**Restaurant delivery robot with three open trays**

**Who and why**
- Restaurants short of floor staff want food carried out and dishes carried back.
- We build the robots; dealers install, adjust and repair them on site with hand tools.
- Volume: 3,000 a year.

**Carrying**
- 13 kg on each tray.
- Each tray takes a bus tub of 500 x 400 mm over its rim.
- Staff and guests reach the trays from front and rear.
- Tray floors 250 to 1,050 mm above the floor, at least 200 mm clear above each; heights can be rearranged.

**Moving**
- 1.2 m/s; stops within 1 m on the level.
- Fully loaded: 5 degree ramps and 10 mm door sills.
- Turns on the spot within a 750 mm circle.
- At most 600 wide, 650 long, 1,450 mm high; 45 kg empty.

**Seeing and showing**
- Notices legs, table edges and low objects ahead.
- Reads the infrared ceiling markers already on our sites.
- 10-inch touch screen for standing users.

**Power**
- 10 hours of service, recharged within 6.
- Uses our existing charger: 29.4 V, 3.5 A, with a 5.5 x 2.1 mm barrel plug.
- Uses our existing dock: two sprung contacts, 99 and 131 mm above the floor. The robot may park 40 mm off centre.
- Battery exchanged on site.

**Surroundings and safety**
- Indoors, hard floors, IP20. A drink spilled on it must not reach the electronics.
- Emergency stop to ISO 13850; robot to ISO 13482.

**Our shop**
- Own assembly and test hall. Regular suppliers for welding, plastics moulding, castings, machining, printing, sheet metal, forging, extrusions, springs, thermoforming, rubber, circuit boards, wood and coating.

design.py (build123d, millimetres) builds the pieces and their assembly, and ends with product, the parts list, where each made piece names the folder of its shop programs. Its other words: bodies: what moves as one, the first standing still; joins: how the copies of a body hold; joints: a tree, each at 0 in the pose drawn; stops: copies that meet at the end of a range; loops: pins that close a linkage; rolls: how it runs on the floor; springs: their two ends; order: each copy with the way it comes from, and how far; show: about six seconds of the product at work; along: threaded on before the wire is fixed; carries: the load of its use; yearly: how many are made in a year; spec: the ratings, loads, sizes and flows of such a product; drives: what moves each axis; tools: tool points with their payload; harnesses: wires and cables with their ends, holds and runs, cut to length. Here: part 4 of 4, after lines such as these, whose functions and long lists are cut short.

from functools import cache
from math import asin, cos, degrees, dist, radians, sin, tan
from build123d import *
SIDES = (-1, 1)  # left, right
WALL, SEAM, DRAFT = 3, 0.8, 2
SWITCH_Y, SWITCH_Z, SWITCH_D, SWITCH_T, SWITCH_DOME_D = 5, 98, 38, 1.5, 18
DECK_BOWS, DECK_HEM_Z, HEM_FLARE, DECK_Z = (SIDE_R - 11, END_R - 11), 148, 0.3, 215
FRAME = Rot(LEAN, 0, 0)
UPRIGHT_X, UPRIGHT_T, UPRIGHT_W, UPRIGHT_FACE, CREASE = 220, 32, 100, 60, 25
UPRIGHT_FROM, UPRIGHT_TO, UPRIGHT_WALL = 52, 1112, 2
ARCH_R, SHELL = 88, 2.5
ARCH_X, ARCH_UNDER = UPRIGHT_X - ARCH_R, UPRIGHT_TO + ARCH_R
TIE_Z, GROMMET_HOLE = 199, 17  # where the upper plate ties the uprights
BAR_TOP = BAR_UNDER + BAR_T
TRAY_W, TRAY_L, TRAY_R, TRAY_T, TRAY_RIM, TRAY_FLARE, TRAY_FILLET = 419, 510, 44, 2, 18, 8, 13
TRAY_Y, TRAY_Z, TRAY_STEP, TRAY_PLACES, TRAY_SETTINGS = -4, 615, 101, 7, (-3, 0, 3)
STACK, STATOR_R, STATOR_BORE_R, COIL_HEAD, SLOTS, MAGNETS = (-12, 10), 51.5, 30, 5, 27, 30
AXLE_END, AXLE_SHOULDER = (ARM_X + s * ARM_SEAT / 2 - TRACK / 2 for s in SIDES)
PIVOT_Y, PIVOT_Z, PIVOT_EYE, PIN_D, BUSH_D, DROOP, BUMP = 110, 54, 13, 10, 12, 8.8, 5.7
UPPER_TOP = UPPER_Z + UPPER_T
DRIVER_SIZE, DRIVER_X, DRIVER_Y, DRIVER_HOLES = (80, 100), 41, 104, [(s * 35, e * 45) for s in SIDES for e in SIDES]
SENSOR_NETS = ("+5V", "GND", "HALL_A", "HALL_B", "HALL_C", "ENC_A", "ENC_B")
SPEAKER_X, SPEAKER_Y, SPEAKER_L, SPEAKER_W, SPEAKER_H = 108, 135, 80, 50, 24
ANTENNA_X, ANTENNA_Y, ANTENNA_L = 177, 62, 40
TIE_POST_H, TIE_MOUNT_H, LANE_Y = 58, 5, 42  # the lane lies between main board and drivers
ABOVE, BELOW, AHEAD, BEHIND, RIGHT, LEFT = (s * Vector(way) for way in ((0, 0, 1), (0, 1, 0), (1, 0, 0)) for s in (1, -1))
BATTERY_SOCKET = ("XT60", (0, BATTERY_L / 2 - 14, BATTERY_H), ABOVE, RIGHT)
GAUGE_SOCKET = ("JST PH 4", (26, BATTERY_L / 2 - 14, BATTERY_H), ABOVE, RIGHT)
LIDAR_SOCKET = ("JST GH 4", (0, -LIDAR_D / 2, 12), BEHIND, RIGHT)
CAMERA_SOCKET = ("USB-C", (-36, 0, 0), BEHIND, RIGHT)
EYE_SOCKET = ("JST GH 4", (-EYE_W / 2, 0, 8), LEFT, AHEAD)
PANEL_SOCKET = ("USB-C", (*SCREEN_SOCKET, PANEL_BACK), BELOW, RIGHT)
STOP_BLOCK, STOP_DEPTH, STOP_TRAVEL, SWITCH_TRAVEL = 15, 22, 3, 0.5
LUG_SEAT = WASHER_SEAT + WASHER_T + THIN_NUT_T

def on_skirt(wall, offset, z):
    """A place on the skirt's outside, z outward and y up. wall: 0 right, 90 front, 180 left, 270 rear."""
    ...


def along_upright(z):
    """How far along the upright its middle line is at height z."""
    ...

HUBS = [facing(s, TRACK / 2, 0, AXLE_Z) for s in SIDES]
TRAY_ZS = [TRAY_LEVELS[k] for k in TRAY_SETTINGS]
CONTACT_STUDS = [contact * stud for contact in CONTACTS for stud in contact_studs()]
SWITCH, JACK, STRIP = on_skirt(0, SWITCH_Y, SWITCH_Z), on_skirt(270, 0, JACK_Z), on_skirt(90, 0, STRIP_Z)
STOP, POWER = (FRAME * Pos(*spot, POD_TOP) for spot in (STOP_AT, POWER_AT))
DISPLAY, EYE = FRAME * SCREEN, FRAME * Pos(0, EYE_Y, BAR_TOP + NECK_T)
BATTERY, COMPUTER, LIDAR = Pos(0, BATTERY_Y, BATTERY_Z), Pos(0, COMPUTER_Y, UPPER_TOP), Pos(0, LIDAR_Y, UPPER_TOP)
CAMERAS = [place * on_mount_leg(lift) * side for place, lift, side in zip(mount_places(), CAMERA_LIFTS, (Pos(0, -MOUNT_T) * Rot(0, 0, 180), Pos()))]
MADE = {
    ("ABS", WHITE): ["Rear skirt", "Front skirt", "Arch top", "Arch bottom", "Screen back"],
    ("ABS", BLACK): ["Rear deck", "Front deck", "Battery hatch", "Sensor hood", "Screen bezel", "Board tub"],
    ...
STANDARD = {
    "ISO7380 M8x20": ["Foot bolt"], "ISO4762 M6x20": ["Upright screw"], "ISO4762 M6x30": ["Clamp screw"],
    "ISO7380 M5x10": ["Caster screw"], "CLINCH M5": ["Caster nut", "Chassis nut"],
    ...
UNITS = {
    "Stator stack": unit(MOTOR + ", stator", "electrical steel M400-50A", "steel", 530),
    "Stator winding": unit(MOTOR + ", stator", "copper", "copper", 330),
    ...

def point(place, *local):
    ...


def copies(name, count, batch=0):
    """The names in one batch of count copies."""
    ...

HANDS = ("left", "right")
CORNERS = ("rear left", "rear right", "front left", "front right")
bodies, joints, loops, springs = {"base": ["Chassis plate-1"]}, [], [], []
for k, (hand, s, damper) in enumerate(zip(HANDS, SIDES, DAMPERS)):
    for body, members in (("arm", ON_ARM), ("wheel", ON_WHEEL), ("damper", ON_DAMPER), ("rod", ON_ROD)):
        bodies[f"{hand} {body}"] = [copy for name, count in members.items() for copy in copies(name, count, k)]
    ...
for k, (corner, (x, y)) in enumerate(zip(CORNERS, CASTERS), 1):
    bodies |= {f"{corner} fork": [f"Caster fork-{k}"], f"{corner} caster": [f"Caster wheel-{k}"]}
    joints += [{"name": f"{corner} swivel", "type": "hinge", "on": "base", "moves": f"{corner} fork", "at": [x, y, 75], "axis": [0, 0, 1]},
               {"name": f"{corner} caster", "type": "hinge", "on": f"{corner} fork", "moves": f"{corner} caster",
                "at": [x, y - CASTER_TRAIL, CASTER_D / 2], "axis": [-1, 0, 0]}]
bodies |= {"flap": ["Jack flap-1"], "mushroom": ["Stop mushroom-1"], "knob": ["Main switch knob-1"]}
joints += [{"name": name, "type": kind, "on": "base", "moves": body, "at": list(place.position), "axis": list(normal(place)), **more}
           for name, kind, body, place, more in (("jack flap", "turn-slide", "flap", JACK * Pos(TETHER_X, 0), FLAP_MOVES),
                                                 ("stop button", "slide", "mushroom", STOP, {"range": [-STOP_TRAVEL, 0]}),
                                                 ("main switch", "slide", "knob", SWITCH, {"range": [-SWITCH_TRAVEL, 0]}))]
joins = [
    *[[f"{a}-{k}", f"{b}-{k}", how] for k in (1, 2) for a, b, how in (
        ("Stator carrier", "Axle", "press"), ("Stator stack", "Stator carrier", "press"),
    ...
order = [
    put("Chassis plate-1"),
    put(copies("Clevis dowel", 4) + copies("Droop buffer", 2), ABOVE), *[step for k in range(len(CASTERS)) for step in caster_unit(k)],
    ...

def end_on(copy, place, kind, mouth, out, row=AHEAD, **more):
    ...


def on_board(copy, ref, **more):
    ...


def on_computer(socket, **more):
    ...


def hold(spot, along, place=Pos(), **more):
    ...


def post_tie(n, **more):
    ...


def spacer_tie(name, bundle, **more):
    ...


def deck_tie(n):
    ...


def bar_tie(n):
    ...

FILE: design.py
def riser(s, y):
    """The way from the upper plate through a grommet, up the upright on side s and over the crossbar's corner."""
    lane, z = 22, along_upright(TIE_Z)
    corner = [(ARCH_X + (ARCH_R + lane) * cos(radians(angle)), UPRIGHT_TO + (ARCH_R + lane) * sin(radians(angle))) for angle in (0, 30, 60, 85)]
    way = [(UPRIGHT_X - 16, z - 6), (UPRIGHT_X + 1, z), (UPRIGHT_X + 16, z + 15), (UPRIGHT_X + lane, z + 50), (UPRIGHT_X + lane, 1000), *corner]
    return [point(FRAME, s * x, y, height) for x, height in way]


def one_to_one(first, second, wires):
    """Pin 1 to pin 1 and so on; wires: (net, size and colour, amps)."""
    return [[net, f"{first}.{pin}", f"{second}.{pin}", *rest] for pin, (net, *rest) in enumerate(wires, 1)]


def bus_wires(size):
    return [("CANH", f"{size} yellow", 0.05), ("CANL", f"{size} green", 0.05)]


def motor_harness(k):
    n, s, hub, driver = k + 1, SIDES[k], HUBS[k], f"Driver board-{k + 1}"
    later = {"after": driver, "fitted_in_place": True}
    colours = ("red", "black", "yellow", "green", "blue", "white", "grey")
    return {"name": f"{HANDS[k].title()} motor", "after": f"Cable sleeve-{n}",
            "ends": {"coils": end_on(f"Stator winding-{n}", hub, "lead", (0, 33, STACK[0] - 2.5), BEHIND, RIGHT, pitch=2.2),
                     "hall": on_board(f"Hall board-{n}", "J1"), "power": on_board(driver, "J2", **later), "sense": on_board(driver, "J3", **later)},
            "holds": {"window": hold((0, 12, -17), (2 * BEHIND + BELOW).normalized(), hub), "post": post_tie(n, after=driver),
                      "seal": hold((0, 0, AXLE_END + 3), BELOW, hub, by=f"Cable sleeve-{n}"), "fork": hold((s * DRIVER_X, LANE_Y + 16, 96), AHEAD)},
            "runs": [["coils", 21, "window"], ["hall", 17, "window"], {"via": ["window", 84, point(hub, 0, 0, -30), "seal"], "cover": "shrink"},
                     {"via": ["seal", 95, [s * 56, 10, 90], "post", 16, "fork"], "cover": "braid"}, ["fork", 48, "power"], ["fork", 54, "sense"]],
            "wires": one_to_one("coils", "power", [(net, f"AWG16 PTFE {colour}", 5) for net, colour in zip("VWU", colours[2:])])
            + one_to_one("hall", "sense", [(net, f"AWG28 PTFE {colour}", 0.03) for net, colour in zip(SENSOR_NETS, colours)])}


def side_harnesses(k):
    """The driver's supply, the loudspeaker, the depth camera and the antenna of one side."""
    n, s, hand = k + 1, SIDES[k], HANDS[k].title()
    speaker, antenna = Pos(s * SPEAKER_X, SPEAKER_Y, UPPER_TOP), Pos(s * ANTENNA_X, ANTENNA_Y, DECK_Z)
    return [
        {"name": f"{hand} driver", "after": f"Driver board-{n}",
         "ends": {"main": on_board(MAIN, f"J{5 + k}"), "driver": on_board(f"Driver board-{n}", "J1")},
         "runs": [["main", 70, [s * DRIVER_X - 18, LANE_Y - 2, 80], "driver"]],
         "wires": one_to_one("main", "driver", [(f"VM_{hand[0]}>VM", "AWG16 red", 6), ("GND", "AWG16 black", 6), ("+12V", "AWG22 orange", 0.2),
                                                *bus_wires("AWG22")])},
        {"name": f"{hand} loudspeaker", "after": f"Loudspeaker-{n}",
         "ends": {"amp": on_computer(("sound", s)), "coil": end_on(f"Loudspeaker-{n}", speaker, "lead", (-s * SPEAKER_L / 2, -12, 12), LEFT * s)},
         "runs": [{"via": ["amp", 80, "coil"], "cover": "twisted"}],
         "wires": one_to_one("amp", "coil", [(f"SPK_{hand[0]}+", "AWG24 red", 1), (f"SPK_{hand[0]}-", "AWG24 black", 1)])},
        {"name": f"{hand} depth camera", "after": "@sensors",
         "ends": {"host": on_computer(("depth", s)), "camera": end_on(f"Depth camera-{n}", CAMERAS[k], *CAMERA_SOCKET)},
         "runs": [["host", (150, 130)[k], "camera"]], "cables": [{"kind": "USB cable", "d": 4, "from": "host", "to": "camera", "amps": 0.5}]},
        {"name": f"{hand} antenna", "after": f"Antenna-{n}",
         "ends": {"radio": on_computer(("radio", s), exit=[s, 0, 0]), "patch": end_on(f"Antenna-{n}", antenna, "lead", (-s * 6, 0, 1), LEFT * s)},
         "runs": [["radio", 130, "patch"]], "cables": [{"kind": "coax", "d": 1.13, "from": "radio", "to": "patch"}]},
    ]


# Rails, all from the main board:
#   BAT 25.9 V, 16 A: battery, XT60, 25 A fuse. The pack's gauge and thermistor reach the motion controller by the battery harness.
#   Charge 29.4 V, 3.5 A: dock contacts or jack, diodes, a switch, 5 A fuse. The switch is open until the controller has read the pack's
#     gauge and thermistor and closes it; it opens on a full, hot or cold pack, and whenever the controller is off or reset.
#   VM_L, VM_R 25.9 V, 6 A each: behind two stop relays in series and a 10 A fuse each, to the drivers. The fused precharge across
#     the second relay has a switch of its own, which the second stop contact opens with that relay.
#   VCPU 25.9 V, 2.6 A at full volume: behind a 5 A fuse, the power latch and a 3 A fuse, to the computer and its amplifier.
#   +12V, 1 A: step-down fed by the power latch or by a charger, which so wakes the controller; keeps the drivers alive after a stop.
#   AUX_12V, 0.5 A: from +12V through a 1 A fuse, to the head and the stop relays' coils. LAMP_12V, 0.1 A: 0.5 A fuse, to the light strip.
#   +5V and +3V3: regulators on each board. The computer feeds lidar, cameras and screen with 5 V, and runs its own fan.
# Held for 3 s, the main switch starts the motion controller, which then holds the latch; it or the head's button shuts the robot down.
# Each hub motor: 5 A rated, 12.5 A peak, from J2 of its driver; Hall switches and encoder to J3; both by its motor harness.
# The motors brake and hold electrically, at 1.2 m/s2 at most; switched off, the robot can be pushed, as it has no parking brake.
# Stop button, by the head harness: each contact feeds one relay's coil, and the controller reads both contacts and both relays.
# With the relays open the drivers still brake, through a diode into the battery. They stay open while a charger is in the jack.
# Lidar, depth cameras, ceiling camera, screen, loudspeakers and antennas: each by its own cable to the computer.
# Main board, drivers, head board and computer share one CAN bus. Each pair is twisted; the wires are listed singly
# The three cables to the head are drawn through the loose uprights, and are tied and plugged in once the head is on.
MAIN, HEAD, SKIRT = "Main board-1", "@head", "@rear skirt"
harnesses = [
    *[harness for k in (0, 1) for harness in (motor_harness(k), *side_harnesses(k))],
    {"name": "Battery", "after": "@upper deck",
     "ends": {"main": on_board(MAIN, "J1"), "pack": end_on("Battery-1", BATTERY, *BATTERY_SOCKET, after="Battery-1"),
              "reader": on_board(MAIN, "J9"), "gauge": end_on("Battery-1", BATTERY, *GAUGE_SOCKET, after="Battery-1")},
     "holds": {"spacer": spacer_tie("battery", 10)},
     "runs": [{"via": ["main", 76, "spacer", 115, [0, -60, 178], [0, -80, 196], "pack"], "cover": "braid"},
              {"via": ["reader", 95, "spacer", 120, [8, -60, 176], [22, -82, 188], "gauge"], "cover": "twisted"}],
     "wires": one_to_one("main", "pack", [("GND", "AWG12 silicone black", 16), ("BAT", "AWG12 silicone red", 16)])
     + one_to_one("reader", "gauge", [(net, f"AWG24 {colour}", 0.01) for net, colour in
                                      (("GND", "black"), ("NTC", "white"), ("TX>RX", "yellow"), ("RX>TX", "green"))])},
    {"name": "Charge", "after": "Terminal nut-2",
     "ends": {"main": on_board(MAIN, "J2", after=SKIRT), "jack": end_on("Charge jack-1", JACK, "solder", (0, 0, -13), BELOW, RIGHT, pitch=3.5),
              "minus": end_on("Contact stud-1", CONTACT_STUDS[0], "ring M4", (0, 0, LUG_SEAT), LEFT, ABOVE),
              "plus": end_on("Contact stud-3", CONTACT_STUDS[2], "ring M4", (0, 0, LUG_SEAT), LEFT, ABOVE)},
     "holds": {"front": post_tie(3, after=SKIRT), "rear": post_tie(4, after=SKIRT), "fork": hold((-62, -225, 96), BEHIND)},
     "runs": [{"via": ["main", 75, "front", 46, "rear", 76, "fork"], "cover": "ties"}, ["fork", 60, "minus"], ["fork", 75, "plus"],
              ["fork", 115, [-55, -248, 82], [-18, -248, 52], "jack"]],
     "wires": [["DOCK", "main.1", "plus.1", "AWG18 red", 3.5], ["GND", "main.2", "minus.1", "AWG18 black", 3.5],
               ["JACK", "main.3", "jack.1", "AWG18 red", 3.5], ["GND", "main.4", "jack.2", "AWG18 black", 3.5]]},
    {"name": "Main switch", "after": SKIRT,
     "ends": {"main": on_board(MAIN, "J4"), "switch": end_on("Main switch-1", SWITCH, "lead", (0, 0, 0), BELOW, pitch=1.6)},
     "holds": {"post": post_tie(5), "wall": hold((0, 0, -WALL - 1.5), LEFT, on_skirt(0, -66, SWITCH_Z), by="tape", on="Rear skirt-1", after="Main switch-1")},
     "runs": [{"via": ["main", 140, [76, -90, 94], "post", 135, [228, -100, 97], "wall", 78, point(SWITCH, -12, 0, -WALL - 3.5), "switch"],
               "cover": "twisted"}],
     "wires": one_to_one("main", "switch", [("KEY", "AWG24 white", 0.01), ("GND", "AWG24 black", 0.01)])},
    {"name": "Light strip", "after": "@front skirt",
     "ends": {"main": on_board(MAIN, "J3", fitted_in_place=True), "strip": end_on("Light strip-1", STRIP, "lead", (0, 0, 0), BELOW, RIGHT, pitch=1.6)},
     "holds": {"near": post_tie(7), "post": post_tie(6)},
     "runs": [{"via": ["main", 58, "near", 140, "post", 115, "strip"], "cover": "twisted"}],
     "wires": one_to_one("main", "strip", [("LAMP_12V", "AWG24 red", 0.1), ("STRIP", "AWG24 blue", 0.1)])},
    {"name": "Computer", "after": "@upper deck", "ends": {"main": on_board(MAIN, "J7"), "computer": on_computer("supply")},
     "holds": {"spacer": spacer_tie("computer", 4.4)},
     "runs": [{"via": ["main", 95, "spacer", 80, [-24, -56, 180], "computer"], "cover": "braid"}],
     "wires": one_to_one("main", "computer", [("VCPU", "AWG22 red", 2.6), ("GND", "AWG22 black", 2.6), *bus_wires("AWG22")])},
    {"name": "Lidar", "after": "Lidar-1", "ends": {"host": on_computer("lidar"), "lidar": end_on("Lidar-1", LIDAR, *LIDAR_SOCKET)},
     "runs": [{"via": ["host", 75, "lidar"], "cover": "twisted"}],
     "wires": one_to_one("host", "lidar", [("+5V", "AWG26 red", 0.4), ("GND", "AWG26 black", 0.4), ("TX>RX", "AWG26 white", 0.01),
                                           ("RX>TX", "AWG26 blue", 0.01)])},
    {"name": "Screen", "after": "Grommet-1",
     "ends": {"host": on_computer("screen", after=HEAD), "panel": end_on("Touch screen-1", DISPLAY, *PANEL_SOCKET, after=HEAD)},
     "holds": {"deck": deck_tie(2), "bar": bar_tie(2)},
     "runs": [["host", 95, "deck", 1176, *riser(-1, 3), "bar", 65, "panel"]],
     "cables": [{"kind": "USB cable", "d": 4, "from": "host", "to": "panel", "amps": 1}]},
    {"name": "Ceiling camera", "after": "Grommet-1",
     "ends": {"host": on_computer("eye", after=HEAD), "eye": end_on("Ceiling camera-1", EYE, *EYE_SOCKET, after=HEAD)},
     "holds": {"deck": deck_tie(1), "bar": bar_tie(1)},
     "runs": [["host", 115, "deck", 1176, *riser(-1, -3), "bar", 95, "eye"]],
     "cables": [{"kind": "4x0.08 screened USB cable", "d": 3.2, "from": "host", "to": "eye",
                 "cores": [[net, str(pin), str(pin), colour, 0.2]
                           for pin, (net, colour) in enumerate((("+5V", "red"), ("D-", "white"), ("D+", "green"), ("GND", "black")), 1)]}]},
    {"name": "Head", "after": "Grommet-2",
     "ends": {"main": on_board(MAIN, "J8", after=HEAD, fitted_in_place=True), "head": on_board("Head board-1", "J1", after=HEAD),
              "stop": end_on("Stop switch-1", STOP, "ferrule", (-STOP_BLOCK / 2, 0, 4 - STOP_DEPTH), LEFT, pitch=3.5)},
     "holds": {"spacer": spacer_tie("head", 5.4, after=HEAD),
               "notch": deck_tie(4), "deck": deck_tie(3), "bar": bar_tie(3), "fork": hold((62, 2, BAR_TOP + 8), LEFT, FRAME)},
     "runs": [{"via": ["main", 95, "spacer", 100, [38, -56, 178], [56, -50, 192], "notch", 85, "deck", 1176, *riser(1, 0), "bar", 47, "fork"],
               "cover": "braid"},
              ["fork", 75, point(FRAME, 42, -20, 1227), point(FRAME, 42, -36, 1242), "head"],
              ["fork", 105, point(FRAME, 32, 16, 1228), point(FRAME, 22, 2, 1238), "stop"]],
     "wires": one_to_one("main", "head", [("AUX_12V", "AWG24 red", 0.3), ("GND", "AWG24 black", 0.3), *bus_wires("AWG24")])
     + [[net, f"main.{pin + 4}", f"stop.{pin}", f"AWG24 {colour}", 0.08]
        for pin, (net, colour) in enumerate((("AUX_12V", "orange"), ("STOP_A", "brown"), ("STOP_B", "white"), ("AUX_12V", "grey")), 1)]},
    {"name": "Power button", "after": HEAD,
     "ends": {"head": on_board("Head board-1", "J2"), "button": end_on("Power button-1", POWER, "solder", (8, 0, -13), RIGHT, pitch=3)},
     "runs": [{"via": ["head", 90, point(FRAME, -30, -30, 1243), point(FRAME, -26, -8, 1241), "button"], "cover": "twisted"}],
     "wires": one_to_one("head", "button", [("BUTTON", "AWG26 white", 0.01), ("GND", "AWG26 black", 0.01)])},
]

SWIVELS, SUSPENSIONS = [f"{corner} swivel" for corner in CORNERS], [f"{hand} suspension" for hand in HANDS]
product = {
    "name": "Three-tray restaurant delivery robot",
    "yearly": 3000,
    "pieces": {
        **{name: {"folder": name.lower().replace(" ", "_"), "material": material, "finish": finish}
           for (material, finish), names in MADE.items() for name in names},
        **{name: {"bought": size} for size, names in STANDARD.items() for name in names},
        **{name: {"bought": "ISO7380 M4x8", "finish": "blackened steel"} for name in ("Deck screw", "Hood screw")},
        "Crossbar screw": {"bought": "ISO10642 M5x16", "finish": "zinc steel"},
        **UNITS,
    },
    "bodies": bodies,
    "joins": joins,
    "joints": joints,
    "loops": loops,
    "springs": springs,
    "stops": [{"joint": f"{hand} suspension", "at": angle, "between": [f"{name}-{k}", f"{stop}-{k}"]} for k, hand in enumerate(HANDS, 1)
              for angle, name, stop in ((-DROOP, "Axle clamp", "Droop buffer"), (BUMP, "Clamp cap", "Buffer"))],
    "drives": [{"joint": f"{hand} wheel", "by": [f"Stator stack-{k}", f"Magnet ring-{k}"], "rated": 4, "peak": 10, "speed": 834}
               for k, hand in enumerate(HANDS, 1)],
    "rolls": {"along": [0, 1, 0], "wheels": [[f"{hand} wheel", f"Tyre-{k}"] for k, hand in enumerate(HANDS, 1)]
              + [[f"{corner} caster", f"Caster wheel-{k}"] for k, corner in enumerate(CORNERS, 1)]},
    "tools": [{"on": f"Tray-{k}", "at": [0, TRAY_Y, z + TRAY_T], "payload_kg": 13} for k, z in enumerate(TRAY_ZS, 1)],
    "carries": [{"on": [tray], "newtons": 128} for tray in copies("Tray", 3)],
    "harnesses": harnesses,
    "order": order,
    "show": [{"move": {"roll": 250}, "seconds": 0.8},
             {"move": {"roll": 300, **dict.fromkeys(SUSPENSIONS, 5)}, "seconds": 0.3},
             {"move": {"roll": 350, **dict.fromkeys(SUSPENSIONS, 0)}, "seconds": 0.3},
             {"move": {"roll": 700}, "seconds": 1},
             {"light": True, "seconds": 0.8},
             {"move": {"roll": 550, **dict.fromkeys(SWIVELS, 180)}, "seconds": 1},
             {"move": {"roll": 700, **dict.fromkeys(SWIVELS, 0)}, "seconds": 1},
             {"move": {"roll": 1200}, "seconds": 1.6}],
    "spec": {"size": [535, 571, 1290], "grams": 39000, "volts": 25.9, "ip": 20, "run_hours": 10},
}
